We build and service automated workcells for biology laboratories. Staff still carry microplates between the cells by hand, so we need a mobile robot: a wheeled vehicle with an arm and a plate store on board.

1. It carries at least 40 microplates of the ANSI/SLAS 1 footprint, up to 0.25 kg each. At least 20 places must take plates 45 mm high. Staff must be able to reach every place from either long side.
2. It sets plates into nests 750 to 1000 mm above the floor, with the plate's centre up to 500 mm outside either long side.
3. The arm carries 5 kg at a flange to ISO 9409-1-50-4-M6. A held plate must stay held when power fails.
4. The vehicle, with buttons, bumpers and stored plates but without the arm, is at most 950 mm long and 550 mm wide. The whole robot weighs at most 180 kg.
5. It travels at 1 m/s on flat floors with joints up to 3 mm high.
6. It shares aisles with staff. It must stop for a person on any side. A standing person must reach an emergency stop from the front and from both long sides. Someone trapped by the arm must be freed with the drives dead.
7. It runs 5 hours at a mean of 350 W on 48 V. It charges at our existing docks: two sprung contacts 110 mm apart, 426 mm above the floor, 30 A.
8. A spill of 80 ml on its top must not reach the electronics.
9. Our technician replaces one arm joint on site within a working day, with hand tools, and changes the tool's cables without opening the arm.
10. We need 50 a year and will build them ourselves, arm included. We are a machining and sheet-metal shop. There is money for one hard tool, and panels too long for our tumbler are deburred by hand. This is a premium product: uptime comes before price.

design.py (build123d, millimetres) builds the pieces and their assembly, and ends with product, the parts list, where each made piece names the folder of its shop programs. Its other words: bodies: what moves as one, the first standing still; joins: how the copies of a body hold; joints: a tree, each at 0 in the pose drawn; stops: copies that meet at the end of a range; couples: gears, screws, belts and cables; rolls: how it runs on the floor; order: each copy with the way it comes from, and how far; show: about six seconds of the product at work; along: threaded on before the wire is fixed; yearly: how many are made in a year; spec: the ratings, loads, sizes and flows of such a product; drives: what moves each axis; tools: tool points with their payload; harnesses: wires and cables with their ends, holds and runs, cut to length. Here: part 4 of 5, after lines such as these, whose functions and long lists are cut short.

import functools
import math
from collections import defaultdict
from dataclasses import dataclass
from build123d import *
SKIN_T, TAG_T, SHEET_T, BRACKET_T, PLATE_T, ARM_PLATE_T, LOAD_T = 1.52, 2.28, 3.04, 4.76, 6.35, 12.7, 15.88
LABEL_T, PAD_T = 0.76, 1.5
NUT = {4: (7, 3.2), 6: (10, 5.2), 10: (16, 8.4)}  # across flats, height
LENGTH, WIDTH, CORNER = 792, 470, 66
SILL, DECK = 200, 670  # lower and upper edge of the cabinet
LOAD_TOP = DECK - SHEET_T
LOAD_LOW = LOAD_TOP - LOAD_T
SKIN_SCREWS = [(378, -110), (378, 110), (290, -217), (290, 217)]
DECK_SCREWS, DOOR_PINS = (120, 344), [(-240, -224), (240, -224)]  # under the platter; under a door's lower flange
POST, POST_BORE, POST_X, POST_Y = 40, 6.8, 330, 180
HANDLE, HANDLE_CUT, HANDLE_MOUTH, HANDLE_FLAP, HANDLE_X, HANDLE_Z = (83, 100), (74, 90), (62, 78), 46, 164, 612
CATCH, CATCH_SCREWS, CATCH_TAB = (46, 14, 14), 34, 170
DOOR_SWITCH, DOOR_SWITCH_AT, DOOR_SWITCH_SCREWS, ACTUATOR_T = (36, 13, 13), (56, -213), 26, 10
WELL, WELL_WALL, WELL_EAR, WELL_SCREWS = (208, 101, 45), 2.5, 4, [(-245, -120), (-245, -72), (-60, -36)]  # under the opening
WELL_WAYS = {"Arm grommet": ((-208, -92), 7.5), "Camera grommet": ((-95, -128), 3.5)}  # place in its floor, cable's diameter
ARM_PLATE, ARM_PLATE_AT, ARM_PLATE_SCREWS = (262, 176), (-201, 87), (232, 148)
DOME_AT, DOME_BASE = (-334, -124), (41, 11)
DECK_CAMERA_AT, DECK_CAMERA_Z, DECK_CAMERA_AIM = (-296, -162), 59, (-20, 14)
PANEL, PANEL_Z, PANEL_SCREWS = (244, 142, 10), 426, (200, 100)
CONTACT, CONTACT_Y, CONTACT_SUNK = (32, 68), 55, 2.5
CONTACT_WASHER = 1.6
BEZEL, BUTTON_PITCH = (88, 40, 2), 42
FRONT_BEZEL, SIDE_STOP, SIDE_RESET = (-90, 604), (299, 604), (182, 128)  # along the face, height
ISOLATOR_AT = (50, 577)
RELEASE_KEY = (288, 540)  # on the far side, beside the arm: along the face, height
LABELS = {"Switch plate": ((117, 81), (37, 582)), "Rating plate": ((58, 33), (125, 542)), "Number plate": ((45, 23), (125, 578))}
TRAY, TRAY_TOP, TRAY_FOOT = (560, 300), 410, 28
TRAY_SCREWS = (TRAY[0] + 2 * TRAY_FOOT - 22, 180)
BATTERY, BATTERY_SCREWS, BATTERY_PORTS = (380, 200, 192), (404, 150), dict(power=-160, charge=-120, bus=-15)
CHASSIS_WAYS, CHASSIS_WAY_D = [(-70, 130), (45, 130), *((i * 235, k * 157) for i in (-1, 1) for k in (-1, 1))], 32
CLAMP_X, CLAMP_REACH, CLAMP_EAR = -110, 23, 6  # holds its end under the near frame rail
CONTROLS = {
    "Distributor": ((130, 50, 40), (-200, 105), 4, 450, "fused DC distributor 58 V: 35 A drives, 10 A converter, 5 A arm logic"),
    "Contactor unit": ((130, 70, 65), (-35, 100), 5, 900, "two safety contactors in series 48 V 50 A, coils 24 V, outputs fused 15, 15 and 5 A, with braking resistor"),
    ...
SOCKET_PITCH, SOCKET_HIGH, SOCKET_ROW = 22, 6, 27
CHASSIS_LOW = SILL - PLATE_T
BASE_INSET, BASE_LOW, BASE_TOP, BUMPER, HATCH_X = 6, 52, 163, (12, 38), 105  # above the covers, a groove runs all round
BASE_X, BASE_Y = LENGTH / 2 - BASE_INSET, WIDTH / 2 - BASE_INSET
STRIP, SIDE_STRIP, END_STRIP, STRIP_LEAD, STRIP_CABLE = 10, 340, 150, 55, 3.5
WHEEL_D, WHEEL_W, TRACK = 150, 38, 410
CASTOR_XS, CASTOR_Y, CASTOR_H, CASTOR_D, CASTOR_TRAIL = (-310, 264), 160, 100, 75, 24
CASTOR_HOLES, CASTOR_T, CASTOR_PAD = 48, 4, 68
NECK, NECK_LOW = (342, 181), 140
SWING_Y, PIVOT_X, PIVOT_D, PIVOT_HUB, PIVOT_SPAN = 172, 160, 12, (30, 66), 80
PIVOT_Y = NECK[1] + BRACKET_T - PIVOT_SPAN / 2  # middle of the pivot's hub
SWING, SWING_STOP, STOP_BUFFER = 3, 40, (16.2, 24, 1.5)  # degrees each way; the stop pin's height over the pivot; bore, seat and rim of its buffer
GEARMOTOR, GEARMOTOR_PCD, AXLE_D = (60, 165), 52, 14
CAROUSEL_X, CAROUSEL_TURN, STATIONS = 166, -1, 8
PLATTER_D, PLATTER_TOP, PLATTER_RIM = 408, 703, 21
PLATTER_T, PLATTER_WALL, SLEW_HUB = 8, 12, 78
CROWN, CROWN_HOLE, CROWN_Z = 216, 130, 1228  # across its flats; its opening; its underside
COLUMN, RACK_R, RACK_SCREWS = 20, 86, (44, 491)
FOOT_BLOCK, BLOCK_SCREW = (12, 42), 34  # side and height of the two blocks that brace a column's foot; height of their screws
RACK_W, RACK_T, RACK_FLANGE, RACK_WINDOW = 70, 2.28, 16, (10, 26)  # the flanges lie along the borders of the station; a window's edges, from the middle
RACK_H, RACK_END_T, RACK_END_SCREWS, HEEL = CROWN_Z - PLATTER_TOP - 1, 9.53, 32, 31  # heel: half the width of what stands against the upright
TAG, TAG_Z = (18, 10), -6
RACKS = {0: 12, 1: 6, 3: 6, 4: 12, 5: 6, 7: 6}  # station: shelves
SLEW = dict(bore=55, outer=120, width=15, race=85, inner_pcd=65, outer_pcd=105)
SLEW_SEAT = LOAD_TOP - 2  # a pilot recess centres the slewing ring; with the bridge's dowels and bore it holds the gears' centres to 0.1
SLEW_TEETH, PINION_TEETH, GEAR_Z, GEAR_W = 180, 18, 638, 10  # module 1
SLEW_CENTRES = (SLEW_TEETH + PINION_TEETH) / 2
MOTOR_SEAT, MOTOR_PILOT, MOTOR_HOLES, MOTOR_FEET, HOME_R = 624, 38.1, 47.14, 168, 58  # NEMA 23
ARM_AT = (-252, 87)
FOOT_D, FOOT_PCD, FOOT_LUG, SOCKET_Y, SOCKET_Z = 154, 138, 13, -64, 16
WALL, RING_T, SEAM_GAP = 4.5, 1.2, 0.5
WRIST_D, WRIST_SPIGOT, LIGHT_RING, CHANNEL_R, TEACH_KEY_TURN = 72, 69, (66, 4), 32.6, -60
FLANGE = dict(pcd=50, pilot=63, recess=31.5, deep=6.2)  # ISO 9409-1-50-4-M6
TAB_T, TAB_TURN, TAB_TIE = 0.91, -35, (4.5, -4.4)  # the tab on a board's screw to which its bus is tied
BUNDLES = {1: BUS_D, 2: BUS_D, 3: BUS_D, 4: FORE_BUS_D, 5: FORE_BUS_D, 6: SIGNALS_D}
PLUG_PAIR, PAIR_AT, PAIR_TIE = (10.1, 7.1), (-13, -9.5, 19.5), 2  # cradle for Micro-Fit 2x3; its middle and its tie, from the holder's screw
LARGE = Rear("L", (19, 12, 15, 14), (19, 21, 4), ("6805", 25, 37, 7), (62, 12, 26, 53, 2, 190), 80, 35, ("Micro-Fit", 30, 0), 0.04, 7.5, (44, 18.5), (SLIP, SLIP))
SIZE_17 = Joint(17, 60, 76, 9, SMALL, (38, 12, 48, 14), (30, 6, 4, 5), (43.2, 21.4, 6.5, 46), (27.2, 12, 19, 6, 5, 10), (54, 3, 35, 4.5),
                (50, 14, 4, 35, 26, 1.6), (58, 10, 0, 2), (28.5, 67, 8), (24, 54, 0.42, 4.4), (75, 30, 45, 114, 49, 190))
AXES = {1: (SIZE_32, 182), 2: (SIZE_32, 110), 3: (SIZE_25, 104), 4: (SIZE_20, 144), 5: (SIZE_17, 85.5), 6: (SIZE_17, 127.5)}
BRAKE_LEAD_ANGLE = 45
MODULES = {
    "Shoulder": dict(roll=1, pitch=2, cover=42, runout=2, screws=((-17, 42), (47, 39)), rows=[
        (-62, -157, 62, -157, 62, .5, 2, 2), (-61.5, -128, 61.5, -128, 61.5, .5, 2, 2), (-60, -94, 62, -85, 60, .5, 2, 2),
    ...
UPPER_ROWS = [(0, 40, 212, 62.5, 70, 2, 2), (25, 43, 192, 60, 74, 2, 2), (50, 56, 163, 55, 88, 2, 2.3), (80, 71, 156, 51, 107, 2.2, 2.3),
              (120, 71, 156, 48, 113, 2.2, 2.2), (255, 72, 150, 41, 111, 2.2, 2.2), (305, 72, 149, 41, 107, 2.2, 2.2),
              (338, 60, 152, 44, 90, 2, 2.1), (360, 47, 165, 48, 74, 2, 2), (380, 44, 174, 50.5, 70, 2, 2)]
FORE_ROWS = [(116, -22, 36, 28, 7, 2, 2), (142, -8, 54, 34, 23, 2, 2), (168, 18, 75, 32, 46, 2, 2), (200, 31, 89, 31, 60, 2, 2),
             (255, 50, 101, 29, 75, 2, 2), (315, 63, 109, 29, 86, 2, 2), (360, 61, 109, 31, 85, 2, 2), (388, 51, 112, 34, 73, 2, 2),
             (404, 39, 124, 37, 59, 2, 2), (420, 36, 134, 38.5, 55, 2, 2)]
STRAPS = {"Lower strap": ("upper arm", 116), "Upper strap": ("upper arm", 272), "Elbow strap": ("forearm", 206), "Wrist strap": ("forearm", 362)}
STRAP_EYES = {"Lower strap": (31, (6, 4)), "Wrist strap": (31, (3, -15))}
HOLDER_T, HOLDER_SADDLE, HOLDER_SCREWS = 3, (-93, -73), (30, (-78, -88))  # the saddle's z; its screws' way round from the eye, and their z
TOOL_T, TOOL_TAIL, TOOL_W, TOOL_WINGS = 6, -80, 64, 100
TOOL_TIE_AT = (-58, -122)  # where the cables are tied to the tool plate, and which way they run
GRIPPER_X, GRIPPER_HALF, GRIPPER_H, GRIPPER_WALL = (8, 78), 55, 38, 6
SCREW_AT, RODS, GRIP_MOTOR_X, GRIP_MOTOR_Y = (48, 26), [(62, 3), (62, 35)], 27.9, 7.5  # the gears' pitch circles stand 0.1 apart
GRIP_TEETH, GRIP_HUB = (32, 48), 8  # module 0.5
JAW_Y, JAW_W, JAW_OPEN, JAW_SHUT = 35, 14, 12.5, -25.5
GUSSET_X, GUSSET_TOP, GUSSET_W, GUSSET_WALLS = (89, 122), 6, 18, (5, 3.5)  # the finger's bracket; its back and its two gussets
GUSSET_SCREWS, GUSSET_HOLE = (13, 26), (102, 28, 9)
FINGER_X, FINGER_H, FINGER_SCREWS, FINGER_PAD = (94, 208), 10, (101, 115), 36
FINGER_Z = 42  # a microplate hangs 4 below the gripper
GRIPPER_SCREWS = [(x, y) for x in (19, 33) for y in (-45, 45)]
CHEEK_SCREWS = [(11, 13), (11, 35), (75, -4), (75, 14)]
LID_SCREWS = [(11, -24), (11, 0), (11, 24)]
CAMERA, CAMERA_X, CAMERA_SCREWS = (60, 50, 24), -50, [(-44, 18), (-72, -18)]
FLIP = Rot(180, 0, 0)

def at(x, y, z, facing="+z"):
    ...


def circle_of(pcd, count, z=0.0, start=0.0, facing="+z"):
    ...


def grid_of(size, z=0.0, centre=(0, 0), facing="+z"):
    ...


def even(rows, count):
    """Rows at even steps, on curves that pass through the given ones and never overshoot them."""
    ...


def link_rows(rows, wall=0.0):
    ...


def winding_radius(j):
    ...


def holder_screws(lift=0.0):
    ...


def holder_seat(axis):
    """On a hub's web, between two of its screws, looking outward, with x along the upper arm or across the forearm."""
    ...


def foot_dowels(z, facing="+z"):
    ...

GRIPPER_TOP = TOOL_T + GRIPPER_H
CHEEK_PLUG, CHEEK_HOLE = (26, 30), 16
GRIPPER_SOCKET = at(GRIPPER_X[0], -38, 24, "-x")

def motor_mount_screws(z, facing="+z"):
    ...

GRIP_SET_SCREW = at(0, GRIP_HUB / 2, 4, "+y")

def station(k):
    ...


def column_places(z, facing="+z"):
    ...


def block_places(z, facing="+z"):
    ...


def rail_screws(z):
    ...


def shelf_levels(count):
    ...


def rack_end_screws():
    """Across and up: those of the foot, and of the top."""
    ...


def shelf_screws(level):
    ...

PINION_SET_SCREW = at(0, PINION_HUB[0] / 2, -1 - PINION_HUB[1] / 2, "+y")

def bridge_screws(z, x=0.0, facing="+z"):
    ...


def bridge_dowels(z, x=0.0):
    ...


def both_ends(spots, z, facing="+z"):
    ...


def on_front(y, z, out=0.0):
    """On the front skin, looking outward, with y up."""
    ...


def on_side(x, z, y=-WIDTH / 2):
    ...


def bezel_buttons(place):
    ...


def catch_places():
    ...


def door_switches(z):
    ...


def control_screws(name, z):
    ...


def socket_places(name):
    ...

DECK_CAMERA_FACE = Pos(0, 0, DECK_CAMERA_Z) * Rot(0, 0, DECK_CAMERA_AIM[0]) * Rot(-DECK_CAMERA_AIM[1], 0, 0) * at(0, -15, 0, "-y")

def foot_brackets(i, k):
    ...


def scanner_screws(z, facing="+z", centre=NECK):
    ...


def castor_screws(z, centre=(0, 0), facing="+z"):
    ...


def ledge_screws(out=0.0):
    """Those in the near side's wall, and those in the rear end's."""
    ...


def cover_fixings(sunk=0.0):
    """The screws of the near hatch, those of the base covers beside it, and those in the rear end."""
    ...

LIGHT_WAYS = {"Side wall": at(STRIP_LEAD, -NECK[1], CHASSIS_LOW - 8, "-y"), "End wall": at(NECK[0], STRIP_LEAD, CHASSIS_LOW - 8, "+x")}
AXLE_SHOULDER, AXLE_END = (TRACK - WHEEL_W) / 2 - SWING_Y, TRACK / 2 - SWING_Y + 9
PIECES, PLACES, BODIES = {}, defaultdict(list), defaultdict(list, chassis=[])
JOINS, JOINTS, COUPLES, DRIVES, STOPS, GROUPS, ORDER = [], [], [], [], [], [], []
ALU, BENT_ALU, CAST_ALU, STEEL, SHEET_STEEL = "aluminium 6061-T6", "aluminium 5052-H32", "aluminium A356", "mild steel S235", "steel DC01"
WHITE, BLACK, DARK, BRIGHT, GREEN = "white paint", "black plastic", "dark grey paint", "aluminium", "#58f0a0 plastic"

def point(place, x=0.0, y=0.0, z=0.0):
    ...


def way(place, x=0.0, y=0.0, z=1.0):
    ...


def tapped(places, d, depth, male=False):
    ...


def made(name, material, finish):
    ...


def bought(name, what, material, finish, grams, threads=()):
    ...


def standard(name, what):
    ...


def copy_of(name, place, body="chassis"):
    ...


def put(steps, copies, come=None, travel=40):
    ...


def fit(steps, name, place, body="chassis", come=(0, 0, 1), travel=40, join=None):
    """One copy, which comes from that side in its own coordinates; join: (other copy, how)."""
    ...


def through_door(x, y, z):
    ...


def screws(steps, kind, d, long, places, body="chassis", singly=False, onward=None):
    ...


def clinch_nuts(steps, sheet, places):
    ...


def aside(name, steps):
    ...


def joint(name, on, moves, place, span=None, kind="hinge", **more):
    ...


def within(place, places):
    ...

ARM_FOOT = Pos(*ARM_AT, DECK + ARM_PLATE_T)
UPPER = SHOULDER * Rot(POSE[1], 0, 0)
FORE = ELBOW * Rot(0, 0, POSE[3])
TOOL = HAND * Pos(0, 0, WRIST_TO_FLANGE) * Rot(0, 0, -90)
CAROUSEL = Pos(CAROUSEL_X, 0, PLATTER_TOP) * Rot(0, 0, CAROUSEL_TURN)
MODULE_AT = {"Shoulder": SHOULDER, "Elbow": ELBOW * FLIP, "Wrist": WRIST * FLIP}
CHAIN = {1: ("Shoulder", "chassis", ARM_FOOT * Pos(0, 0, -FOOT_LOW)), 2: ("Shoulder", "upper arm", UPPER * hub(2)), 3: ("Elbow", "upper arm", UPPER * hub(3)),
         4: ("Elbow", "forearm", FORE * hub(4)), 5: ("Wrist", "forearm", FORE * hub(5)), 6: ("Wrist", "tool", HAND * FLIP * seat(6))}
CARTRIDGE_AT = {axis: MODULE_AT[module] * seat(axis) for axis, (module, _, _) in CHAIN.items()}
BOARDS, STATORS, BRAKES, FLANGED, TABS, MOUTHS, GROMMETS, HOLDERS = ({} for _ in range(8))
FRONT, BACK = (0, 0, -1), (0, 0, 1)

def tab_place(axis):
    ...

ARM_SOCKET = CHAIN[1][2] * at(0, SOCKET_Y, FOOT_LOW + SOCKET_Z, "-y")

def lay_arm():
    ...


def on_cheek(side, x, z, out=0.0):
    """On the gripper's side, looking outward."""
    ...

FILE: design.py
def lay_gripper():
    flat = lambda y: TOOL * at(0, y, 0, "-y")
    axis, motor_at = TOOL * at(SCREW_AT[0], 0, SCREW_AT[1], "-y"), TOOL * at(GRIP_MOTOR_X, GRIP_MOTOR_Y, SCREW_AT[1], "-y")
    unit, motor, slide, drive, steps = "lead screw Tr6 x 1, right and left hand, with two nuts", "brushless gear motor 16 mm 24 V 12 W, 14 to 1, with encoder and driver", [], [], []
    spindle = fit(slide, bought("Lead screw", unit, "stainless steel", "stainless steel", 24), axis, "grip screw")
    wheel = fit(slide, made("Grip wheel", "brass C360", "brass"), axis * Rot(0, 0, 180 / GRIP_TEETH[1]), "grip screw", travel=80, join=(spindle, "press"))
    for side, body in ((-1, "near jaw"), (1, "far jaw")):
        y, parts = side * JAW_Y, []
        jaw = fit(parts, made("Jaw", ALU, BRIGHT), flat(y), body)
        lead_nut = fit(parts, bought("Lead nut", unit, "bronze", "bronze", 6), axis * Pos(0, 0, -y), body, join=(jaw, "press"))
        for x, z in RODS:
            fit(parts, bought("Jaw bush", "wrapped bush 6 x 8 x 14", "bronze", "bronze", 2.4), flat(y) * Pos(x, z), body, join=(jaw, "press"))
        put(slide, aside(body, parts), way(TOOL, 0, side, 0), 50)
        joint("grip" if side < 0 else "far grip", "tool", body, axis * (Pos() if side < 0 else FLIP), [JAW_SHUT, JAW_OPEN], "slide")
        COUPLES.append({"follows": "grip screw", "drive": "grip", "ratio": -360, "between": [spindle, lead_nut], "unit": True} if side < 0 else
                       {"follows": "far grip", "drive": "grip screw", "ratio": -1 / 360, "between": [lead_nut, spindle], "unit": True})
    for x, z in RODS:
        fit(slide, made("Guide rod", "stainless steel 420", "ground steel"), flat(0) * Pos(x, z), "tool", travel=130)
    fit(drive, made("Motor mount", ALU, BRIGHT), TOOL, "tool")
    by = put(drive, [copy_of(bought("Grip motor", motor, "steel", "bright steel", 42, tapped(circle_of(11, 2), 2, 4)), motor_at, "tool"),
                     copy_of(bought("Grip motor shaft", motor, "steel", "bright steel", 1), motor_at, "grip pinion")], way(motor_at, *FRONT))
    screws(drive, "ISO4762", 2, 6, within(motor_at, circle_of(11, 2, 2.5)), "tool")
    pinion = fit(drive, made("Grip pinion", "brass C360", "brass"), motor_at * Pos(0, 0, GRIP_MOTOR_Y), "grip pinion")
    fit(drive, standard("Set screw M2x3", "ISO4026 M2x3"), motor_at * Pos(0, 0, GRIP_MOTOR_Y) * GRIP_SET_SCREW, "grip pinion", travel=10)
    joint("grip screw", "tool", "grip screw", axis)
    joint("grip pinion", "tool", "grip pinion", motor_at)
    COUPLES.append({"follows": "grip pinion", "drive": "grip screw", "ratio": -GRIP_TEETH[1] / GRIP_TEETH[0], "between": [pinion, wheel]})
    DRIVES.append({"joint": "grip", "by": by, "rated": 20, "peak": 35, "speed": 15})

    fit(steps, made("Gripper body", ALU, BRIGHT), TOOL, "tool")
    inlet = bought("Gripper socket", "M8 4-pole panel socket for front mounting, thread M12 x 1", "PA6", BLACK, 4, tapped([Pos()], 12, GRIPPER_WALL, True))
    fit(steps, inlet, TOOL * GRIPPER_SOCKET, "tool")
    put(steps, aside("grip drive", drive), way(TOOL))
    screws(steps, "ISO10642", 3, 10, within(TOOL, motor_mount_screws(TOOL_T + 0.1, "-z")), "tool")
    steps.append({"put": aside("jaws", slide), "path": [[1.15 * v for v in way(TOOL, 1, 0, 0)], [60 * v for v in way(TOOL)]]})
    for side, name in ((-1, "near cheek"), (1, "far cheek")):
        parts = []
        plate = fit(parts, made("Socket cheek", ALU, BRIGHT), flat(side * GRIPPER_HALF + SHEET_T * (side > 0)), "tool")
        fit(parts, bought("Screw bush", "sintered bush 4 x 7 x 3", "sintered bronze", "bronze", 0.5), on_cheek(side, *SCREW_AT, -SHEET_T), "tool", join=(plate, "press"))
        plug = bought("Blanking plug", f"snap-in blanking plug for a {CHEEK_HOLE} mm hole", "PA6", BLACK, 1.3)
        fit(parts, plug, on_cheek(side, *CHEEK_PLUG), "tool", join=(plate, "snap"))
        put(steps, aside(name, parts), way(TOOL, 0, side, 0))
        screws(steps, "ISO7380", 3, 8, [on_cheek(side, *p) for p in CHEEK_SCREWS], "tool")
    fit(steps, made("Gripper lid", BENT_ALU, BRIGHT), TOOL, "tool")
    screws(steps, "ISO7380", 3, 6, [TOOL * Pos(x, y, GRIPPER_TOP + SKIN_T) for x, y in LID_SCREWS], "tool")
    for side, body in ((-1, "near jaw"), (1, "far jaw")):
        face = side * (JAW_Y + GUSSET_W / 2)
        fit(steps, made("Finger bracket", ALU, BRIGHT), TOOL * Pos(0, side * JAW_Y), body, (1, 0, 0))
        screws(steps, "ISO4762", 4, 12, [TOOL * at(GUSSET_X[0] + GUSSET_WALLS[0], side * JAW_Y, z, "+x") for z in GUSSET_SCREWS], body)
        finger = fit(steps, made("Finger", ALU, BRIGHT), flat(face + PLATE_T * (side > 0)), body, (0, 0, -side))
        screws(steps, "ISO7380", 3, 12, [TOOL * at(x, face + side * PLATE_T, FINGER_Z, "+y" if side > 0 else "-y") for x in FINGER_SCREWS], body)
        fit(steps, made("Finger pad", "silicone", "light grey rubber"), flat(face + PAD_T * (side < 0)), body, (0, 0, side), 20, (finger, "glue"))
    return aside("gripper", steps)


TOOL_TIE = TOOL * Pos(TOOL_TIE_AT[0], 0) * Rot(0, 0, TOOL_TIE_AT[1]) * FLIP


def lay_tool():
    plate = fit(ORDER, made("Tool plate", ALU, BRIGHT), TOOL, "tool")
    screws(ORDER, "ISO10642", 6, 16, within(TOOL, circle_of(FLANGE["pcd"], 4, TOOL_T - 0.1, 45)), "tool")
    ORDER.append({"put": lay_gripper(), "path": [[18 * v for v in way(TOOL)], [130 * v for v in way(TOOL, 0, 1, 0)]]})
    threads = tapped([at(x, y, TOOL_T, "-z") for x, y in CAMERA_SCREWS], 3, 6)
    fit(ORDER, bought("Tool camera", "smart camera with ring light, 24 V 6 W", "aluminium", "black paint", 160, threads), TOOL, "tool")
    screws(ORDER, "ISO4762", 3, 10, [TOOL * at(x, y, 0, "-z") for x, y in GRIPPER_SCREWS + CAMERA_SCREWS], "tool")
    fit(ORDER, "Tie mount", TOOL_TIE, "tool", travel=15, join=(plate, "glue"))
    fit(ORDER, made("Wrist holder", "PA12", BLACK), MODULE_AT["Wrist"], "wrist", way(holder_screws()[0]))
    screws(ORDER, "ISO7380", 3, 6, within(MODULE_AT["Wrist"], holder_screws(HOLDER_T - 1)), "wrist")
    for name, (body, _) in STRAPS.items():
        band = copy_of(bought(name, f"conduit {'holder' if name in STRAP_EYES else 'rest'} with rubber strap ({name.lower()})", "rubber", "black rubber", 25), UPPER if body == "upper arm" else FORE, body)
        ORDER.append({"put": [band], "in_place": "tied"})
        JOINS.append([band, body.capitalize() + "-1", "clamp"])


SIDES = {"left": Rot(0, 0, 180), "right": Rot(0, 0, 0)}
MOTOR_AT = {side: turn * at(0, SWING_Y, WHEEL_D / 2, "+y") for side, turn in SIDES.items()}
SCANNER_AT = Pos(*NECK, CASTOR_H + PLATE_T)
WHEELS = []


def lay_castor(steps, x, y, on):
    k, castor, place = len(PLACES["Castor plate"]) + 1, "swivel castor 75, polyurethane, 100 kg", Pos(x, y, CASTOR_H)
    axle = place * at(CASTOR_TRAIL, 0, CASTOR_D / 2 - CASTOR_H, "+y")
    parts = put(steps, [copy_of(bought("Castor plate", castor, "steel", "zinc steel", 150), place, on),
                        copy_of(bought("Castor fork", castor, "steel", "zinc steel", 190), place, f"castor {k}"),
                        copy_of(bought("Castor wheel", castor, "PA6", "dark grey rubber", 120), axle, f"castor wheel {k}")], FRONT)
    screws(steps, "ISO4762", 6, 10, within(place, castor_screws(-CASTOR_T, facing="-z")), on)
    joint(f"castor {k}", on, f"castor {k}", place)
    joint(f"castor wheel {k}", f"castor {k}", f"castor wheel {k}", axle)
    WHEELS.append([f"castor wheel {k}", parts[2]])


def lay_chassis():
    steps, welded = [], lambda name: made(name, STEEL, "black paint")  # MAG fillet welds
    plate = fit(steps, welded("Chassis plate"), Pos(0, 0, CHASSIS_LOW))
    walls = {}
    for side, turn in SIDES.items():
        fit(steps, welded("Side wall"), turn, come=FRONT, join=(plate, "weld"))
        walls[side] = fit(steps, welded("End wall"), turn, come=FRONT, travel=100, join=(plate, "weld"))
    JOINS.append([fit(steps, welded("Castor bridge"), SIDES["left"], come=FRONT, travel=100, join=(plate, "weld")), walls["left"], "weld"])
    fit(steps, welded("Scanner shelf"), Pos(0, 0, CASTOR_H), come=FRONT, join=(walls["right"], "weld"))
    for hand, beam in ((-1, "Side wall-2"), (1, "Side wall-1")):
        lugs = [fit(steps, welded("Pivot lug"), Pos(PIVOT_X, hand * (PIVOT_Y + k * (PIVOT_SPAN - BRACKET_T) / 2), WHEEL_D / 2), come=FRONT, travel=100, join=(plate, "weld"))
                for k in (-1, 1)]
        JOINS.append([lugs[1], beam, "weld"])
    for x, y in CHASSIS_WAYS:
        fit(steps, bought("Grommet", "rubber grommet for a 32 mm hole", "rubber EPDM", "black rubber", 5), Pos(x, y, SILL), join=(plate, "snap"))
    for n, turn in enumerate(SIDES.values(), 1):
        for wall, spot in LIGHT_WAYS.items():
            name = bought("Light grommet", f"grommet for a {STRIP_CABLE} mm cable in a 3 mm wall", "rubber EPDM", "black rubber", 0.5)
            fit(steps, name, turn * spot, join=(f"{wall}-{n}", "snap"))
    for hand, (side, turn) in zip((-1, 1), SIDES.items()):
        swing, wheel, parts, motor_at = f"{side} swing", f"{side} wheel", [], MOTOR_AT[side]
        pivot = Pos(PIVOT_X, 0, WHEEL_D / 2) * turn * at(0, PIVOT_Y, 0, "+y")
        arm = fit(parts, welded("Swing arm"), Pos(0, hand * (SWING_Y + PLATE_T / 2), WHEEL_D / 2), swing)
        boss = fit(parts, welded("Pivot hub"), pivot, swing, travel=80, join=(arm, "weld"))
        fit(parts, welded("Castor pad"), Pos(CASTOR_XS[1], hand * CASTOR_Y, CASTOR_H), swing, FRONT, join=(arm, "weld"))
        for end in (Pos(), FLIP):
            name = bought("Pivot bush", "flanged sintered bush 12 x 16 x 12", "sintered bronze", "bronze", 10)
            fit(parts, name, pivot * end * Pos(0, 0, PIVOT_HUB[1] / 2), swing, join=(boss, "press"))
        name = bought("Stop buffer", f"snap-in buffer bush 90 Shore A for a {STOP_BUFFER[1]} mm hole", "TPU", "black rubber", 4)
        buffer = fit(parts, name, Pos(PIVOT_X, 0, WHEEL_D / 2 + SWING_STOP) * turn * at(0, SWING_Y + PLATE_T / 2, 0, "+y"), swing, join=(arm, "snap"))
        motor = "servo gearmotor 48 V 200 W with planetary gearbox 20 to 1, brake and encoder"
        by = put(parts, [copy_of(bought("Gearmotor", motor, "steel", "black paint", 2700, tapped(circle_of(GEARMOTOR_PCD, 4, 0, 45), 5, 12)), motor_at, swing),
                         copy_of(bought("Gearmotor shaft", motor, "steel", "bright steel", 90, tapped([Pos(0, 0, AXLE_END - 0.5)], 5, 13.5)), motor_at, wheel)],
                 way(motor_at, *FRONT), 60)
        screws(parts, "ISO4762", 5, 16, within(motor_at, circle_of(GEARMOTOR_PCD, 4, PLATE_T, 45)), swing)
        tyre = fit(parts, bought("Drive wheel", "drive wheel 150 x 38, polyurethane on aluminium, bore 14 with keyway", "aluminium", "dark grey rubber", 1250), motor_at, wheel)
        washer = bought("Large washer", "large washer M5 x 20", "steel", "zinc steel", 3.5)
        fit(parts, washer, motor_at * Pos(0, 0, AXLE_END), wheel)
        screws(parts, "ISO4762", 5, 12, [motor_at * Pos(0, 0, AXLE_END + 1.5)], wheel)
        lay_castor(parts, CASTOR_XS[1], hand * CASTOR_Y, swing)
        put(steps, aside(swing, parts), FRONT, 150)
        name = bought("Pivot screw", "shoulder screw 12 x 80, M10", "alloy steel", "blackened steel", 95, tapped([Pos(0, 0, -PIVOT_SPAN)], 10, 16, True))
        for place in (pivot, Pos(0, 0, SWING_STOP) * pivot):  # the second is the stop
            pin = fit(steps, name, place * Pos(0, 0, PIVOT_SPAN / 2), travel=110)
            fit(steps, standard("Lock nut M10", "ISO7040 M10"), place * at(0, 0, -PIVOT_SPAN / 2, "-z"))
        joint(swing, "chassis", swing, at(*point(pivot), "+y"), [-SWING, SWING], holds_by="load")  # a balance beam: the floor sets it
        STOPS.extend({"joint": swing, "at": angle, "between": [buffer, pin]} for angle in (-SWING, SWING))
        joint(wheel, swing, wheel, at(*point(motor_at), "+y"))
        DRIVES.append({"joint": wheel, "by": by, "rated": 12, "peak": 34, "speed": 900, "brake": True})
        WHEELS.append([wheel, tyre])
        what = "safety laser scanner 270 degrees, 24 V 4 W, with switched fields and Ethernet for navigation"
        name = bought("Laser scanner", what, "PC", BLACK, 670, tapped(scanner_screws(0, "-z", (0, 0)), 5, 8))
        fit(steps, name, turn * SCANNER_AT, come=(1, 1, 0), travel=120)
        screws(steps, "ISO4762", 5, 12, within(turn, scanner_screws(CASTOR_H, "-z")))
        lay_castor(steps, CASTOR_XS[0], hand * CASTOR_Y, "chassis")
    put(ORDER, aside("chassis", steps))


CONDUIT_CLAMP = at(CLAMP_X, -POST_Y, LOAD_LOW - POST, "-z")


def lay_frame():
    name = bought("Battery", "LiFePO4 battery 48 V 45 Ah with protection circuit, thermistor, shunt, charge gauge on CAN, 40 A fuse and a switched 30 A charge port",
                  "steel and cells", "#2a4d8f paint", 24000)
    fit(ORDER, name, Pos(0, 0, SILL))
    screws(ORDER, "ISO4762", 6, 10, grid_of(BATTERY_SCREWS, SILL + 3))
    tray = []
    sheet = fit(tray, made("Tray", BENT_ALU, BRIGHT), Pos(0, 0, SILL))
    clinch_nuts(tray, sheet, [p * FLIP for name in CONTROLS for p in control_screws(name, TRAY_TOP - SHEET_T)])
    for name, (_, place, _, grams, what) in CONTROLS.items():
        fit(tray, bought(name, what, "aluminium", "yellow paint" if "Safety" in name else "grey paint", grams), Pos(*place, TRAY_TOP))
        screws(tray, "ISO4762", 4, 8, control_screws(name, TRAY_TOP + 2))
    put(ORDER, aside("tray", tray), BACK, 250)
    screws(ORDER, "ISO4762", 6, 10, grid_of(TRAY_SCREWS, SILL + SHEET_T))
    slot_nut = bought("Slot nut", "slot nut 8, M6, with spring ball", "steel", "zinc steel", 11, tapped([Pos(0, 0, -3)], 6, 8))
    bracket, section_alloy, inner = bought("Frame bracket", "die-cast corner bracket 40 x 40", "aluminium", BRIGHT, 55), "aluminium 6063-T6", POST_X - POST / 2
    for k in (-1, 1):
        side, corners = [], [Pos(i * inner, k * POST_Y, LOAD_LOW - POST) * Rot(0, 0, 90 + 90 * i) * FLIP for i in (-1, 1)]
        feet = [foot_brackets(i, k) for i in (-1, 1)]
        fit(side, made("Frame rail", section_alloy, BRIGHT), at(-inner, k * POST_Y, LOAD_LOW - POST / 2, "+x"))
        if k < 0:
            fit(side, slot_nut, CONDUIT_CLAMP, come=(-1, 0, 0), travel=inner)
            fit(side, bought("Conduit clamp", "clamp for corrugated conduit 15, with one ear", "PA6", BLACK, 10), CONDUIT_CLAMP)
            screws(side, "ISO4762", 6, 16, [CONDUIT_CLAMP * Pos(0, 0, CLAMP_EAR)])
        for corner in corners:
            fit(side, slot_nut, corner * Pos(24, 0, 0), come=(-1, 0, 0))
        for i, corner, foot in zip((-1, 1), corners, feet):
            fit(side, made("Frame post", section_alloy, BRIGHT), Pos(i * POST_X, k * POST_Y, SILL), come=(i, 0, 0))
            for place in (corner, *foot):
                fit(side, slot_nut, place * at(0, 0, 24, "+x"), come=(1, 0, 0), travel=80)
            fit(side, bracket, corner, come=(1, 0, 1))
            screws(side, "ISO4762", 6, 16, [corner * at(24, 0, 6), corner * at(6, 0, 24, "+x")])
            for place in foot:
                fit(side, bracket, place, come=(1, 0, 1))
                screws(side, "ISO4762", 6, 16, [place * at(6, 0, 24, "+x")], onward=lambda x, y, z: [[0, 0, 40], [0, -80 * k, 0]])
        put(ORDER, aside("near frame" if k < 0 else "far frame", side), BACK, 300)
        screws(ORDER, "ISO4762", 6, 12, [place * at(24, 0, 6) for foot in feet for place in foot], onward=through_door)


CAROUSEL_MOTOR = Pos(CAROUSEL_X + SLEW_CENTRES, 0, MOTOR_SEAT)
WELL_LOW = LOAD_LOW - WELL[2]
HOME_SENSOR = Pos(CAROUSEL_X + HOME_R, 0, GEAR_Z - 1.2)


def lay_load_plate():
    steps, level = [], lambda z: CAROUSEL * Pos(0, 0, z - PLATTER_TOP)
    plate = fit(steps, made("Load plate", ALU, "#18181a anodised aluminium"), Pos(0, 0, LOAD_LOW))
    slew, threads = "crossed roller slewing ring RU85, 55 x 120 x 15", tapped(circle_of(SLEW["inner_pcd"], 8, SLEW["width"]), 5, SLEW["width"])
    put(steps, [copy_of(bought("Slew outer ring", slew, "bearing steel", "ground steel", 631), Pos(CAROUSEL_X, 0, SLEW_SEAT)),
                copy_of(bought("Slew inner ring", slew, "bearing steel", "ground steel", 369, threads), level(SLEW_SEAT), "carousel")], BACK)
    screws(steps, "ISO4762", 5, 20, within(Pos(CAROUSEL_X, 0, SLEW_SEAT), circle_of(SLEW["outer_pcd"], 8, SLEW["width"] - 5.4)))
    gear = fit(steps, made("Slew gear", "aluminium 7075-T6", "grey anodised aluminium"), level(GEAR_Z), "carousel", FRONT)
    screws(steps, "ISO4762", 5, 40, within(level(GEAR_Z), circle_of(SLEW["inner_pcd"], 4, 0, 45, "-z")), "carousel")
    drive, motor = [], "closed-loop stepper motor NEMA 23, 48 V 100 W, 1.2 N m, with driver and brake"
    bridge = fit(drive, made("Motor bridge", STEEL, "zinc steel"), CAROUSEL_MOTOR)
    clinch_nuts(drive, bridge, within(CAROUSEL_MOTOR, grid_of((MOTOR_HOLES, MOTOR_HOLES), SHEET_T)))
    meshed = CAROUSEL_MOTOR * Rot(0, 0, 180 / PINION_TEETH - CAROUSEL_TURN * SLEW_TEETH / PINION_TEETH)
    by = put(drive, [copy_of(bought("Carousel motor", motor, "steel", "black paint", 1450), CAROUSEL_MOTOR),
                     copy_of(bought("Carousel motor shaft", motor, "steel", "bright steel", 15), meshed, "pinion")], FRONT)
    screws(drive, "ISO4762", 4, 10, within(CAROUSEL_MOTOR, grid_of((MOTOR_HOLES, MOTOR_HOLES), -5, facing="-z")))
    pinion = fit(drive, made("Pinion", "steel C45", "blackened steel"), meshed * Pos(0, 0, GEAR_Z - MOTOR_SEAT), "pinion")
    fit(drive, standard("Set screw M3x4", "ISO4026 M3x4"), PLACES["Pinion"][0] * PINION_SET_SCREW, "pinion", travel=10)
    lock = bought("Panel nut M12", "panel nut M12 x 1", "brass", "nickel", 4.5, tapped([Pos(0, 0, 4)], 12, 4))
    fit(drive, lock, Pos(CAROUSEL_X + HOME_R, 0, MOTOR_SEAT + SHEET_T))
    name = bought("Home sensor", "inductive sensor M12 x 1, 24 V, range 4 mm on all metals", "brass", "nickel", 22, tapped([Pos()], 12, 35, True))
    fit(drive, name, HOME_SENSOR, come=FRONT)
    fit(drive, lock, at(CAROUSEL_X + HOME_R, 0, MOTOR_SEAT, "-z"))
    for spot in bridge_dowels(LOAD_LOW - 4, CAROUSEL_X + SLEW_CENTRES):
        fit(steps, standard("Dowel 3x10", "ISO2338 3x10"), spot, come=FRONT, join=(plate, "press"))
    put(steps, aside("carousel drive", drive), FRONT)
    screws(steps, "ISO4762", 5, 12, bridge_screws(LOAD_LOW - SHEET_T, CAROUSEL_X + SLEW_CENTRES, "-z"))
    well = fit(steps, made("Cable well", "PA12", BLACK), Pos(0, 0, LOAD_LOW), come=FRONT, travel=60)
    screws(steps, "ISO4762", 4, 12, [at(*spot, LOAD_LOW - WELL_EAR, "-z") for spot in WELL_SCREWS])
    for name, (spot, d) in WELL_WAYS.items():
        fit(steps, bought(name, f"sealing grommet for a {d} mm cable", "rubber EPDM", "black rubber", 1), Pos(*spot, WELL_LOW + WELL_WALL), join=(well, "snap"))
    for place in door_switches(LOAD_LOW):
        fit(steps, bought("Door switch", "coded magnetic safety switch, 2 channels, 24 V", "PBT", "red plastic", 15), place)
        screws(steps, "ISO4762", 3, 20, within(place, circle_of(DOOR_SWITCH_SCREWS, 2, DOOR_SWITCH[2])))
    catch = bought("Door magnet", "block magnet in a screw-on case 46 x 14, 6 kg pull", "ferrite magnet", "grey plastic", 18)
    for k, place in enumerate(catch_places()):
        fit(steps if k % 2 else ORDER, catch, place)
        screws(steps if k % 2 else ORDER, "ISO4762", 3, 8, within(place, circle_of(CATCH_SCREWS, 2, 3)))
    screws(ORDER, "ISO4762", 3, 6, both_ends(DOOR_PINS, SILL))  # the doors stand over their heads
    put(ORDER, aside("load plate", steps), BACK, 200)
    screws(ORDER, "ISO10642", 8, 35, grid_of((2 * POST_X, 2 * POST_Y), LOAD_TOP - 0.1))
    joint("carousel", "chassis", "carousel", CAROUSEL)
    joint("pinion", "chassis", "pinion", CAROUSEL_MOTOR)
    COUPLES.append({"follows": "pinion", "drive": "carousel", "ratio": -SLEW_TEETH / PINION_TEETH, "between": [pinion, gear]})
    DRIVES.append({"joint": "carousel", "by": by, "rated": 9, "peak": 11, "speed": 90, "brake": True})


def lay_buttons(steps, place, button):
    fit(steps, made("Button bezel", "acetal (POM)", BLACK), place)
    stop = bought("Stop button", "emergency stop button 22 mm, twist release, 2 NC, 24 V", "PA6", "#b01828 plastic", 45, tapped([Pos()], 22, 14, True))
    for name, spot in zip((button, stop), bezel_buttons(place)):
        fit(steps, name, spot * Pos(0, 0, BEZEL[2]), travel=50)
        fit(steps, bought("Panel nut M22", "panel nut M22 x 1", "brass", "nickel", 8, tapped([Pos(0, 0, 4)], 22, 4)), spot * at(0, 0, -SKIN_T, "-z"))


FAN_AT = Rot(0, 0, 180) * on_front(0, PANEL_Z + 60, -SKIN_T) * FLIP
RELEASE_AT = SIDES["left"] * on_side(*RELEASE_KEY)
STOP_AT = {side: turn * on_side(*SIDE_STOP) for side, turn in SIDES.items()}
RESET_AT = {side: turn * on_side(*SIDE_RESET, -BASE_Y) for side, turn in SIDES.items()}


def lay_button(steps, name, place):
    """Straight in the sheet, without a bezel."""
    fit(steps, name, place, travel=50)
    fit(steps, "Panel nut M22", place * at(0, 0, -SKIN_T, "-z"))


def lay_base():
    """Every screw is driven from outside: those of the ledges through the groove."""
    for side, turn in SIDES.items():
        steps = []
        ledge = fit(steps, made("Ledge", SHEET_STEEL, WHITE), turn)
        for places in cover_fixings(2 * SKIN_T):
            clinch_nuts(steps, ledge, [turn * p * FLIP for p in places])
        put(ORDER, aside(ledge.lower(), steps), way(turn, 1, -1, 0), 90)
        screws(ORDER, "ISO7380", 4, 6, within(turn, sum(ledge_screws(SKIN_T), [])))
        for name, long, watts, grams, spot in (("End light", END_STRIP, 1.5, 15, (BASE_X - STRIP / 2, 0)), ("Side light", SIDE_STRIP, 3, 34, (0, STRIP / 2 - BASE_Y))):
            bought(name, f"LED light bar {STRIP} x {STRIP} x {long}, green, 24 V {watts} W", "PC", GREEN, grams)
            fit(ORDER, name, turn * Pos(*spot, CHASSIS_LOW - STRIP), come=(*spot, 0), join=("Chassis plate-1", "glue"))
    for side, turn in SIDES.items():
        steps, profile = [], "self-adhesive rubber bumper profile 38 x 12"
        shell = fit(steps, made("Base cover", SHEET_STEEL, WHITE), turn)
        lay_button(steps, bought("Reset button", "push button 22 mm, 1 NO, 24 V", "PA6", "dark grey plastic", 25, tapped([Pos()], 22, 14, True)), RESET_AT[side])
        fit(steps, bought("Bumper", profile, "rubber EPDM", "dark grey rubber", 430), turn, come=(1, 0, 0), travel=320, join=(shell, "glue"))
        put(ORDER, aside(shell.lower(), steps), way(turn, 1, 0, 0), 320)
        steps = []
        hatch = fit(steps, made("Wheel hatch", SHEET_STEEL, DARK), turn)
        fit(steps, bought("Hatch bumper", f"{profile}, {2 * HATCH_X} long", "rubber EPDM", "dark grey rubber", 90), turn, come=(0, -1, 0), join=(hatch, "glue"))
        put(ORDER, aside(hatch.lower(), steps), way(turn, 0, -1, 0))
        on_hatch, (far, near), ends = cover_fixings()
        screws(ORDER, "ISO7380", 4, 6, within(turn, [*on_hatch, near, Rot(0, 0, 180) * far, *ends]))


def lay_skins():
    barrel = tapped([Pos()], 22, 14, True)
    panel, front, rear, face = [], [], [], on_front(0, PANEL_Z)
    fit(panel, made("Charging panel", "acetal (POM)", BLACK), face)
    for k, spot in enumerate(within(face, [Pos(side * CONTACT_Y, 0, 0) for side in (-1, 1)]), 1):
        pad = []
        contact = fit(pad, made("Charging contact", "copper", "nickel"), spot * Pos(0, 0, PANEL[2] - CONTACT_SUNK))
        fit(pad, standard("Stud M6x25", "STUD M6x25"), spot * at(0, 0, PANEL[2] - CONTACT_SUNK + SHEET_T, "-z"), come=FRONT, join=(contact, "press"))
        put(panel, aside(f"contact {k}", pad), way(face))
        fit(panel, bought("Washer M6", "large washer M6, 6.4 x 18 x 1.6", "steel", "zinc steel", 2.8), spot * FLIP)
        for z in (0, NUT[6][1] + 1.2):  # the cable's lug lies between the two nuts
            fit(panel, standard("Nut M6", "ISO4032 M6"), spot * FLIP * Pos(0, 0, CONTACT_WASHER + z))
    shell = fit(front, made("Front skin", SHEET_STEEL, WHITE), SIDES["left"])
    clinch_nuts(front, shell, [Pos(-x, -y, SILL + SKIN_T) for x, y in SKIN_SCREWS])
    put(front, aside("charging panel", panel), way(face))
    screws(front, "ISO7380", 3, 6, within(face, grid_of(PANEL_SCREWS, -SKIN_T, facing="-z")))
    lay_buttons(front, on_front(*FRONT_BEZEL), bought("Start button", "lit push button 22 mm, 1 NO, 24 V", "PA6", "#b8ffd8 plastic", 25, barrel))
    for name, (_, spot) in LABELS.items():
        fit(front, made(name, BENT_ALU, BRIGHT if name == "Switch plate" else "light grey paint"), on_front(*spot), join=(shell, "glue"))
    name = bought("Isolator", "rotary battery isolator switch, 2 poles, 60 V 63 A", "PA6", "#2a2c9c plastic", 160, tapped([Pos()], 40, 14, True))
    fit(front, name, on_front(*ISOLATOR_AT, LABEL_T), travel=60)
    fit(front, bought("Panel nut M40", "panel nut M40 x 1.5", "PA6", BLACK, 4, tapped([Pos(0, 0, 4)], 40, 4)), on_front(*ISOLATOR_AT, -SKIN_T) * FLIP, travel=60)
    fit(front, bought("Release key", "key switch 22 mm, spring return, 2 NO, 24 V", "PA6", BLACK, 35, barrel), RELEASE_AT, travel=50)
    fit(front, "Panel nut M22", RELEASE_AT * at(0, 0, -SKIN_T, "-z"))
    lay_button(front, "Stop button", STOP_AT["left"])
    put(ORDER, aside("front skin", front), (-1, 0, 0), 160)
    clinch_nuts(rear, fit(rear, made("Rear skin", SHEET_STEEL, WHITE), Pos()), [Pos(x, y, SILL + SKIN_T) for x, y in SKIN_SCREWS])
    fit(rear, bought("Fan", "fan 80 x 25, 24 V 2 W, with finger guard", "PBT", BLACK, 85, tapped(grid_of((71.5, 71.5), 25), 4, 25)), FAN_AT)
    screws(rear, "ISO7380", 4, 10, within(FAN_AT, grid_of((71.5, 71.5), -SKIN_T, facing="-z")))
    lay_button(rear, "Stop button", STOP_AT["right"])
    put(ORDER, aside("rear skin", rear), (1, 0, 0), 160)
    screws(ORDER, "ISO7380", 4, 12, both_ends(SKIN_SCREWS, CHASSIS_LOW, "-z"))  # from below, before the base is covered

    deck = []
    sheet = fit(deck, made("Deck cover", BENT_ALU, "#c9cacb paint"), Pos(0, 0, LOAD_TOP))
    for place in both_ends(SKIN_SCREWS, DECK, "-z"):
        fit(deck, standard("Stud M4x10", "STUD M4x10"), place, come=FRONT, join=(sheet, "press"))
    put(ORDER, aside("deck", deck), BACK)
    screws(ORDER, "ISO7380", 4, 12, grid_of(DECK_SCREWS, DECK, (CAROUSEL_X, 0)))  # the arm plate clamps its other end
    bead = bought("Deck seal", "neutral silicone sealant, black", "silicone", "black rubber", 1.2)
    fit(ORDER, bead, Pos(CAROUSEL_X, 0, LOAD_TOP), join=(sheet, "glue"))
    lamp, place = "LED dome signal lamp 44 mm, 24 V 2 W, stem M12 x 1", Pos(*DOME_AT, DECK)
    put(ORDER, [copy_of(bought("Dome lamp", lamp, "PC", BLACK, 25, tapped([Pos(0, 0, -4)], 12, 18, True)), place),
                copy_of(bought("Dome lens", lamp, "PC", "#dcffe8 plastic", 15), place)], BACK)
    camera, place = "ball camera USB 5 V 2 W on a self-adhesive foot", Pos(*DECK_CAMERA_AT, DECK)
    ball, _ = put(ORDER, [copy_of(bought("Deck camera", camera, "ABS", "white plastic", 90), place),
                          copy_of(bought("Deck camera face", camera, "PC", BLACK, 10), place * DECK_CAMERA_FACE)], BACK)
    JOINS.append([ball, sheet, "glue"])

def lay_carousel():
    steps, upright = [], lambda k, r, z=0.0: CAROUSEL * station(k) * Plane((r, 0, z), x_dir=(0, 1, 0), z_dir=(1, 0, 0)).location
    fit(steps, made("Platter", ALU, "#18181a anodised aluminium"), CAROUSEL, "carousel")
    put(steps, [copy_of(made("Station rail", ALU, BRIGHT), CAROUSEL * station(k), "carousel") for k in range(STATIONS)], BACK)
    screws(steps, "ISO10642", 3, 10, within(CAROUSEL, rail_screws(SHEET_T - 0.1)), "carousel")
    for k, place in enumerate(within(CAROUSEL, column_places(0))):
        parts = []  # screwed up standing on a flat plate
        fit(parts, made("Column", ALU, BRIGHT), place, "carousel")
        for side, facing in ((-1, "-y"), (1, "+y")):
            fit(parts, made("Foot block", ALU, BRIGHT), place * Pos(0, side * (COLUMN + FOOT_BLOCK[0]) / 2), "carousel", (0, side, 0))
            screws(parts, "ISO4762", 4, 20, [place * at(0, side * (COLUMN / 2 + FOOT_BLOCK[0]), BLOCK_SCREW, facing)], "carousel")
        put(steps, aside(f"column {k}", parts), BACK)
    screws(steps, "ISO4762", 6, 20, within(CAROUSEL, column_places(-PLATTER_T, "-z")), "carousel")
    screws(steps, "ISO4762", 4, 16, within(CAROUSEL, block_places(-PLATTER_T, "-z")), "carousel")
    fit(steps, made("Crown plate", ALU, BRIGHT), CAROUSEL * Pos(0, 0, CROWN_Z - PLATTER_TOP), "carousel")
    screws(steps, "ISO7380", 6, 20, within(CAROUSEL, column_places(CROWN_Z - PLATTER_TOP + PLATE_T)), "carousel")
    for k in range(STATIONS):
        fit(steps, made("Station tag", BENT_ALU, BRIGHT), upright(k, PLATTER_D / 2 - 0.5, TAG_Z), "carousel")
        screws(steps, "ISO7380", 4, 10, [upright(k, PLATTER_D / 2 - 0.5 + TAG_T, TAG_Z)], "carousel")
    put(ORDER, aside("carousel", steps), BACK)
    screws(ORDER, "ISO4762", 5, 35, within(CAROUSEL, circle_of(SLEW["inner_pcd"], 4)), "carousel")
    thread = [{**tapped([Pos()], 3, 12, True)[0], "pitch": -1.3}]
    shelf_screw = bought("Shelf screw", "thread-forming screw for plastics 3 x 12", "stainless steel", "stainless steel", 0.7, thread)
    for k, count in RACKS.items():
        steps, web = [], CAROUSEL * station(k) * Pos(RACK_R + RACK_T, 0)
        behind = lambda spots: [web * at(-RACK_T, y, z, "-x") for y, z in spots]
        fit(steps, made(f"Rack upright {count}", BENT_ALU, BRIGHT), upright(k, RACK_R), "carousel")
        for name, z in (("Rack foot", 0), ("Rack top", RACK_H - RACK_END_T)):
            fit(steps, made(name, ALU, BRIGHT), web * Pos(0, 0, z), "carousel", (1, 0, 0))
        screws(steps, "ISO7380", 4, 12, behind(rack_end_screws()), "carousel")
        put(steps, [copy_of(made("Shelf", "ABS", "#2c2e34 plastic"), web * Pos(0, 0, z), "carousel") for z in shelf_levels(count)], way(web, 1, 0, 0))
        put(steps, [copy_of(shelf_screw, place, "carousel") for z in shelf_levels(count) for place in behind(shelf_screws(z))], way(web, -1, 0, 0), 16)
        put(ORDER, aside(f"rack {k}", steps), way(web, 1, 0, 0), 100)
        screws(ORDER, "ISO7380", 5, 12, [upright(k, RACK_R + RACK_T, z) for z in RACK_SCREWS], "carousel")


def lay_doors():
    for k, turn in enumerate((Pos(), SIDES["left"])):
        steps = []
        door = fit(steps, made("Door", SHEET_STEEL, WHITE), turn)
        for side in (-1, 1):
            fit(steps, bought("Handle", "snap-in recessed handle 83 x 100", "PA6", BLACK, 30), turn * on_side(side * HANDLE_X, HANDLE_Z), join=(door, "snap"))
        name = bought("Door actuator", "coded magnet for a safety switch, self-adhesive", "PBT", "red plastic", 12)
        fit(steps, name, turn * at(DOOR_SWITCH_AT[0], SKIN_T - WIDTH / 2, LOAD_LOW - DOOR_SWITCH[2] / 2 - 2, "+y"), join=(door, "glue"))
        sill = {"at": point(turn, 0, 4 - WIDTH / 2, SILL), "axis": way(turn, 1, 0, 0), "angle": 8}  # it is set on its pins and tipped shut
        ORDER.append({"put": aside(f"door {k + 1}", steps), "turn": sill, "path": [[0, 0, 5], point(turn, 0, -40)]})
        JOINS.extend([door, f"Door magnet-{2 * k + n}", "magnet"] for n in (1, 2))


lay_chassis()
lay_frame()
lay_load_plate()
lay_skins()
lay_base()
lay_carousel()
fit(ORDER, made("Arm plate", ALU, "#3a4046 anodised aluminium"), Pos(*ARM_PLATE_AT, DECK))
screws(ORDER, "ISO4762", 8, 20, grid_of(ARM_PLATE_SCREWS, DECK + ARM_PLATE_T - 8.2, ARM_PLATE_AT))
for spot in within(ARM_FOOT, foot_dowels(-9.5)):  # the arm comes back to its taught places after a change
    fit(ORDER, standard("Dowel 6x16", "ISO2338 6x16"), spot, join=("Arm plate-1", "press"))
put(ORDER, lay_arm(), BACK)
screws(ORDER, "ISO4762", 8, 25, within(ARM_FOOT, circle_of(FOOT_PCD, 4, FOOT_LUG, 45)),
       onward=lambda x, y, z: [[(x - ARM_AT[0]) * 0.8, (y - ARM_AT[1]) * 0.8, 0], [-LENGTH / 2, 0, 0]])
fit(ORDER, bought("Arm plug", "M23 cable plug, power and bus", "brass", "grey steel", 90, tapped([Pos(0, 0, 14)], 23, 10)), ARM_SOCKET)
PIECES["Arm socket"]["threads"] += tapped([Pos(0, 0, 14)], 23, 10, True)


# ================================================================ wiring but for the conduit
# Each rail with its fuse. Nothing on board is above 60 V, so there is no protective earth.
# 48 V, 40 A: battery > isolator > distributor. The contacts on the front feed the battery's charge port (30 A).
#   The battery reports charge, current, cell temperatures and faults to the computer over CAN. Its port is dead unless the computer
#   holds CHARGE ON, which it does only when docked, and drops before driving off.
# 48 V drives, 35 A: distributor > contactor unit > power stages of wheel drive (15 A), arm controller (15 A) and carousel motor (5 A).
# 48 V standing, 5 A: distributor > arm controller's logic.
# 24 V standing: converter (10 A) > safety controller (3 A: buttons, door switches, scanners, contactor coils, logic of wheel drive and carousel motor)
#   and computer (7.5 A: cameras, home sensor, lamps, fan).
# The arm controller feeds the six drive boards in a chain, with CAN on a twisted pair:
#   48 V drives, 6.5 A and 25 A for two seconds, in fine-stranded AWG20 (AWG22 along the forearm): bridges and gate drivers. Either contactor takes the torque away;
#   24 V logic, 1 A, standing: processors, both encoders of each joint, light ring and teach key;
#   48 V brake, 1 A, from two tested switches in series: the brake coils alone. Under 33 V on this core each board shuts its brake without the
#   processor, so a short to the logic core cannot hold a brake open; a short to the drives' core dies with the contactors.
#   It also feeds the gripper with 24 V, 1 A, which drops with STO.
# The wheel drive reaches each gearmotor, with its brake and encoder, through one hybrid cable, and passes both encoders to the safety controller,
#   which picks the scanners' fields by speed and direction: travel, turning, docking, arm at work.
# A scanner gives a protective stop (HALT): all drives ramp down and stand monitored, and go on when the field is free.
# A stop button or an open door gives a ramp, then safe torque off (STO): brake core and gripper drop, and the contactors open.
#   Logic and encoders stay alive. To free a person, the release key is held: on its two contacts the arm controller puts its standing 48 V onto
#   the brake core, limited to 0.2 A, which is one coil. The teach key picks the joint, whose board lifts the brake in pulses; the drives stay dead.
HARNESSES = []
CUT_LENGTHS = {  # free lengths from hold to hold
    "J1 motor": [24], "J1 brake": [18], "J2 motor": [24], "J2 brake": [18], "J3 motor": [25], "J3 brake": [18], "J4 motor": [20], "J4 brake": [14],
    "J5 motor": [21], "J5 brake": [14], "J6 motor": [21], "J6 brake": [14], "Foot bus": [34, 160, 68], "Shoulder bus": [85], "Elbow bus": [72],
    "Wrist bus": [64], "J2 tail": [34, 165, 31], "J3 tail": [34, 150, 370, 7], "J4 tail": [19, 123, 42], "J5 tail": [19, 123, 300, 7],
    "Light ring": [18, 123, 45, 24], "Battery bus": [105, 460], "Brake release": [130, 335],
    "Battery": [100, 320], "Isolator": [210], "Charging": [395, 110, 135], "Drives": [175], "Converter": [160], "Wheel supply": [160],
    "Arm supply": [335], "Arm logic": [310], "Safety supply": [140], "Computer supply": [235], "Contactor coils": [215], "Wheel bus": [295],
    "Arm link": [190], "Safety link": [195], "Arm stop": [285], "Wheel stop": [205], "Left wheel": [475, 330], "Front scanner": [320, 425],
    "Front light": [40, 390, 415], "Front side light": [40, 98, 335, 555], "Far door": [70, 220], "Front side reset": [355, 505],
    "Front side stop": [85, 415], "Right wheel": [435, 420], "Rear scanner": [320, 345], "Rear light": [40, 390, 415],
    "Rear side light": [40, 98, 335, 255], "Near door": [70, 275], "Rear side reset": [355, 415], "Rear side stop": [85, 340],
    "Front start": [205, 255], "Front stop": [210, 280], "Dome lamp": [170, 255], "Deck camera": [265, 175], "Fan": [240], "Home sensor": [175],
    "Carousel bus": [155], "Carousel supply": [310], "Carousel stop": [185], "Arm": [150, 125], "Gripper": [55, 50],
    "Tool": [230, 395, 23, 1537, 787, 453, 430, 85, 57],
}
POWER, SWITCHED, LOW, CAN = ("+48V", "GND"), ("+48V drives", "GND"), ("+24V", "GND"), ("CANH", "CANL")
ETHERNET, SAFE_STOP = ("TX+", "TX-", "RX+", "RX-"), ("HALT1", "HALT2", "STO1", "STO2")
ARM_BUS, STOPPED = (*POWER, "BRAKE", *CAN, "LOGIC"), ("+24V tool", "GND")
COLOURS = ("brown", "blue", "white", "black", "grey", "pink", "green", "yellow", "red", "violet", "orange", "white-green")


def harness(name, ends, via, after, cover=None, **content):
    """One run from end a to end b; via lists points and holds. cover may be a list, one for each stretch between holds."""
    holds, runs, lengths = {}, [["a"]], iter(CUT_LENGTHS.get(name, ()))
    for stop in [*via, "b"]:
        runs[-1] += [next(lengths, 0)] if isinstance(runs[-1][-1], str) else []
        if isinstance(stop, dict):
            label = f"h{len(holds) + 1}"
            holds[label] = stop
            runs[-1].append(label)
            runs += [[label]] * isinstance(cover, list)
        else:
            runs[-1].append(stop)
    covered = [{"via": run, "cover": kind} if kind else run for run, kind in zip(runs, cover if isinstance(cover, list) else [cover])]
    HARNESSES.append({"name": name, "after": after, "ends": dict(zip("ab", ends)), "holds": holds, "runs": covered, **content})


def end(copy, by, place, **more):
    return {"on": copy, "by": by, "at": point(place), "out": way(place), "row": way(place, 0, 1, 0), **more}


def socket(unit, k, by):
    return end(unit + "-1", by, Pos(*CONTROLS[unit][1], TRAY_TOP + SOCKET_HIGH) * socket_places(unit)[k], keyed="label", fitted_in_place="Fit" in by)


def loose(nets, size, colours, amps, first=1):
    return [[net, f"a.{k}", f"b.{k}", f"{size} {colour}", amps] for k, (net, colour) in enumerate(zip(nets, colours), first)]


def wire_joint(axis):
    j, here, board = AXES[axis][0], CARTRIDGE_AT[axis], BOARDS[axis]
    pads = lambda ref: {"board": board, "ref": ref, "out": way(here, *FRONT)}
    winding = end(STATORS[axis], "lead", here * Pos(-winding_radius(j), 0, j.stack_end + j.motor[2]), pitch=1.8 if j.rear is LARGE else 1.3)
    harness(f"J{axis} motor", (winding, pads("J3")), [], board,
            wires=loose("UVW", "AWG16 PTFE" if j.rear is LARGE else "AWG20 PTFE", ("red", "white", "black"), j.ratings[3]))
    coil = end(BRAKES[axis], "lead", here * circle_of(j.rear.brake[0] - 2, 1, j.brake + 2, BRAKE_LEAD_ANGLE)[0], pitch=1)
    harness(f"J{axis} brake", (coil, pads("J4")), [], board, wires=loose(("BRAKE", "COIL"), "AWG28 PTFE", ("red", "blue"), 0.13))


def through_joint(axis):
    """From a board's first bus socket to the tie on its tab, then along the axis to the hub's grommet: only that stretch twists."""
    j, here, out, tab = AXES[axis][0], CARTRIDGE_AT[axis], CHAIN[axis][2], tab_place(axis)
    d = BUNDLES[axis]
    return [{"tie": TABS[axis], "at": point(tab, *TAB_TIE, TAB_T + 0.2 + d / 2), "along": way(tab, -1, 0, 0)},
            point(here, 7, 0, j.end + 1.5 + d / 2), point(here, 0, 0, j.end - 5), point(here, 0, 0, j.end / 2),
            {"by": GROMMETS[axis], "at": point(out, z=1 - j.output[3]), "along": way(out, *FRONT), "after": GROMMETS[axis]}]


def along_link(first, levels):
    """Points in a link's hollow."""
    rows = [min(even(link_rows(UPPER_ROWS if first == 2 else FORE_ROWS, WALL + 2.2), 200), key=lambda row: abs(row[1] - z)) for z in levels]
    return [point(UPPER if first == 2 else FORE, 0.3 * row[0] + 0.7 * row[2], 0, row[1]) for row in rows]


def wire_arm():
    fuse = 6.5  # also what the forearm's AWG22 and the plugs' contacts bear, with two of the six loaded
    port = lambda axis, ref: {"board": BOARDS[axis], "ref": ref, "amps": fuse, "fitted_in_place": True, "keyed": "either socket serves: both carry the same bus"}
    cores = (("AWG20", "red", fuse), ("AWG20", "black", fuse), ("AWG26", "orange", 0.8), ("AWG26", "yellow", 0.05), ("AWG26", "green", 0.05), ("AWG26", "violet", 0.4))
    bus = [[net, f"a.{k}", f"b.{k}", f"{size} PTFE flex {colour}", amps] for k, (net, (size, colour, amps)) in enumerate(zip(ARM_BUS, cores), 1)]
    fore_bus = [[net, a, b, kind.replace("AWG20", "AWG22"), amps] for net, a, b, kind, amps in bus]  # finer, for a whole turn in J4's short tube
    signals = [[net, a, f"b.{k}", f"AWG26 PTFE flex {kind.split()[-1]}", 0.05] for k, (net, a, _, kind, _) in enumerate((bus[1], *bus[3:]), 1)]
    foot, hand, j = CHAIN[1][2], CHAIN[6][2], SIZE_17
    for axis in AXES:
        wire_joint(axis)
    harness("Foot bus", (port(1, "J1"), end("Arm socket-1", "lead", ARM_SOCKET * at(0, 0, -10, "-z"), pitch=2)),
            [*through_joint(1), point(foot, 0, -12, -23), point(foot, 0, -36, -23)], "Arm socket-1", "twisted", wires=bus)
    for name in MODULES:
        roll, pitch = MODULES[name]["roll"], MODULES[name]["pitch"]
        r, other, top = AXES[roll][0].rear.socket[1], AXES[pitch][0].rear.socket[1], AXES[roll][0].end - AXES[roll][1]
        harness(f"{name} bus", (port(roll, "J2"), port(pitch, "J2")), [point(MODULE_AT[name], r + 3, r, top + 7), point(MODULE_AT[name], 0.7 * r, other, 0.5 * top)],
                f"@J{roll} cartridge", "twisted", wires=bus)
    # Each cartridge gets its tail on the bench. The two tails of a link meet on a holder in the opening of one of its caps.
    for short, long, via in ((2, 3, along_link(2, (335, 280, 190, 120))), (4, 5, [point(FORE, -97.5, 0, 404), *along_link(4, (330, 250, 195))])):
        holder = CHAIN[short][2] * holder_seat(short)
        tongue = {"tie": HOLDERS[short], "at": point(holder, PAIR_TIE, *PAIR_AT[1:]), "along": way(holder, -1, 0, 0), "after": "Wrist end-1"}
        bow = [point(holder, x, PAIR_AT[1], z) for x, z in ((-24, 7), (-34, 12))][short == 2:]
        for axis, other, facing, onward, covers in ((short, long, "-x", bow, "twisted"), (long, short, "+x", [*via, tongue], ["twisted", "twisted", "braid", None])):
            plug = end(HOLDERS[short], "Micro-Fit 2x3", holder * at(*PAIR_AT, facing), mates=f"J{other} tail.b", after="Wrist end-1", amps=fuse, fitted_in_place=True)
            harness(f"J{axis} tail", (port(axis, "J1"), plug), [*through_joint(axis), *onward], MOUTHS[axis], covers, wires=bus if short == 2 else fore_bus)
    outlet = hand * at(0, -CHANNEL_R, j.mouth - SEAM_GAP - LIGHT_RING[1], "-z")
    ring = end("Light ring-1", "lead", outlet, pins={str(k): point(outlet * p) for k, p in enumerate(grid_of((1, 1)), 1)})
    harness("Light ring", (port(6, "J1"), ring), [*through_joint(6), point(hand, 0, -10, -13), point(hand, 0, -24, -13),
                                                   {"by": "glue", "on": "Wrist end-1", "at": point(hand, 0, -CHANNEL_R, -3), "along": way(hand)}],
            "Wrist end-1", "twisted", wires=signals)


def tie(on, place, d):
    """A self-adhesive mount on that copy; the cable runs along its x."""
    mount = fit(ORDER, bought("Tie mount", "self-adhesive cable tie mount 19 x 19", "PA6", "white plastic", 1), place, travel=15, join=(on, "glue"))
    ORDER[-1] = {"put": [mount], "path": [[12 * v for v in way(place)], *through_door(*point(place, z=12))]}
    return {"tie": mount, "at": point(place, z=4.2 + d / 2), "along": way(place, 1, 0, 0)}


def on_post(place, d):
    """A tie on the post that stands nearest, for a cable that climbs it."""
    nearest = min(range(4), key=lambda k: (PLACES["Frame post"][k].position - place.position).length)
    return tie(f"Frame post-{nearest + 1}", place * Plane((0, 0, 0), x_dir=(0, 0, 1), z_dir=(-1, 0, 0)).location, d)


def on_edge(turn, side, d, x):
    place = turn * Plane((x, side * TRAY[1] / 2, TRAY_TOP - SHEET_T / 2), x_dir=(0, 0, 1), z_dir=(0, side, 0)).location
    clip = fit(ORDER, bought("Edge clip", "push-on edge clip with steel claws, for a cable tie", "PA6", BLACK, 1), place, join=("Tray-1", "clamp"))
    return {"tie": clip, "at": point(place, z=4.2 + d / 2), "along": way(place, 1, 0, 0)}


def under_chassis(turn):
    """Keeps a side light's cable off the swing arm."""
    place = turn * at(135, -158, CHASSIS_LOW, "-z")
    hold = tie("Chassis plate-1", place, 3.5)
    ORDER[-1]["path"] = [[0, 0, -SILL]]
    return hold


def under_deck(y, d):
    return tie("Load plate-1", Plane((-200, y, LOAD_LOW), x_dir=(1, 0, 0), z_dir=(0, 0, -1)).location, d)


def through_well(name):
    return {"by": name + "-1", "at": [*WELL_WAYS[name][0], round(WELL_LOW + WELL_WALL / 2, 2)], "along": [0, 0, -1]}


def cable(name, a, b, via, kind, d, nets=(), amps=0.2):
    cores = {"cores": [[net, str(k), str(k), colour, amps] for k, (net, colour) in enumerate(zip(nets, COLOURS), 1)]} if nets else {"amps": amps}
    harness(name, (a, b), via, "Wrist strap-1", cables=[{"kind": kind, "d": d, "from": "a", "to": "b", **cores}])


def heavy(name, a, b, via, size, amps, nets=POWER):
    harness(name, (a, b), via, "Wrist strap-1", wires=loose(nets, f"{size} mm2 silicone", ("red", "black"), amps))


def arch(a, b, z):
    """Two ends on the tray, and the bow between them."""
    return a, b, [[round(u + share * (v - u)) for u, v in zip(a["at"][:2], b["at"][:2])] + [z] for share in (0.2, 0.8)]
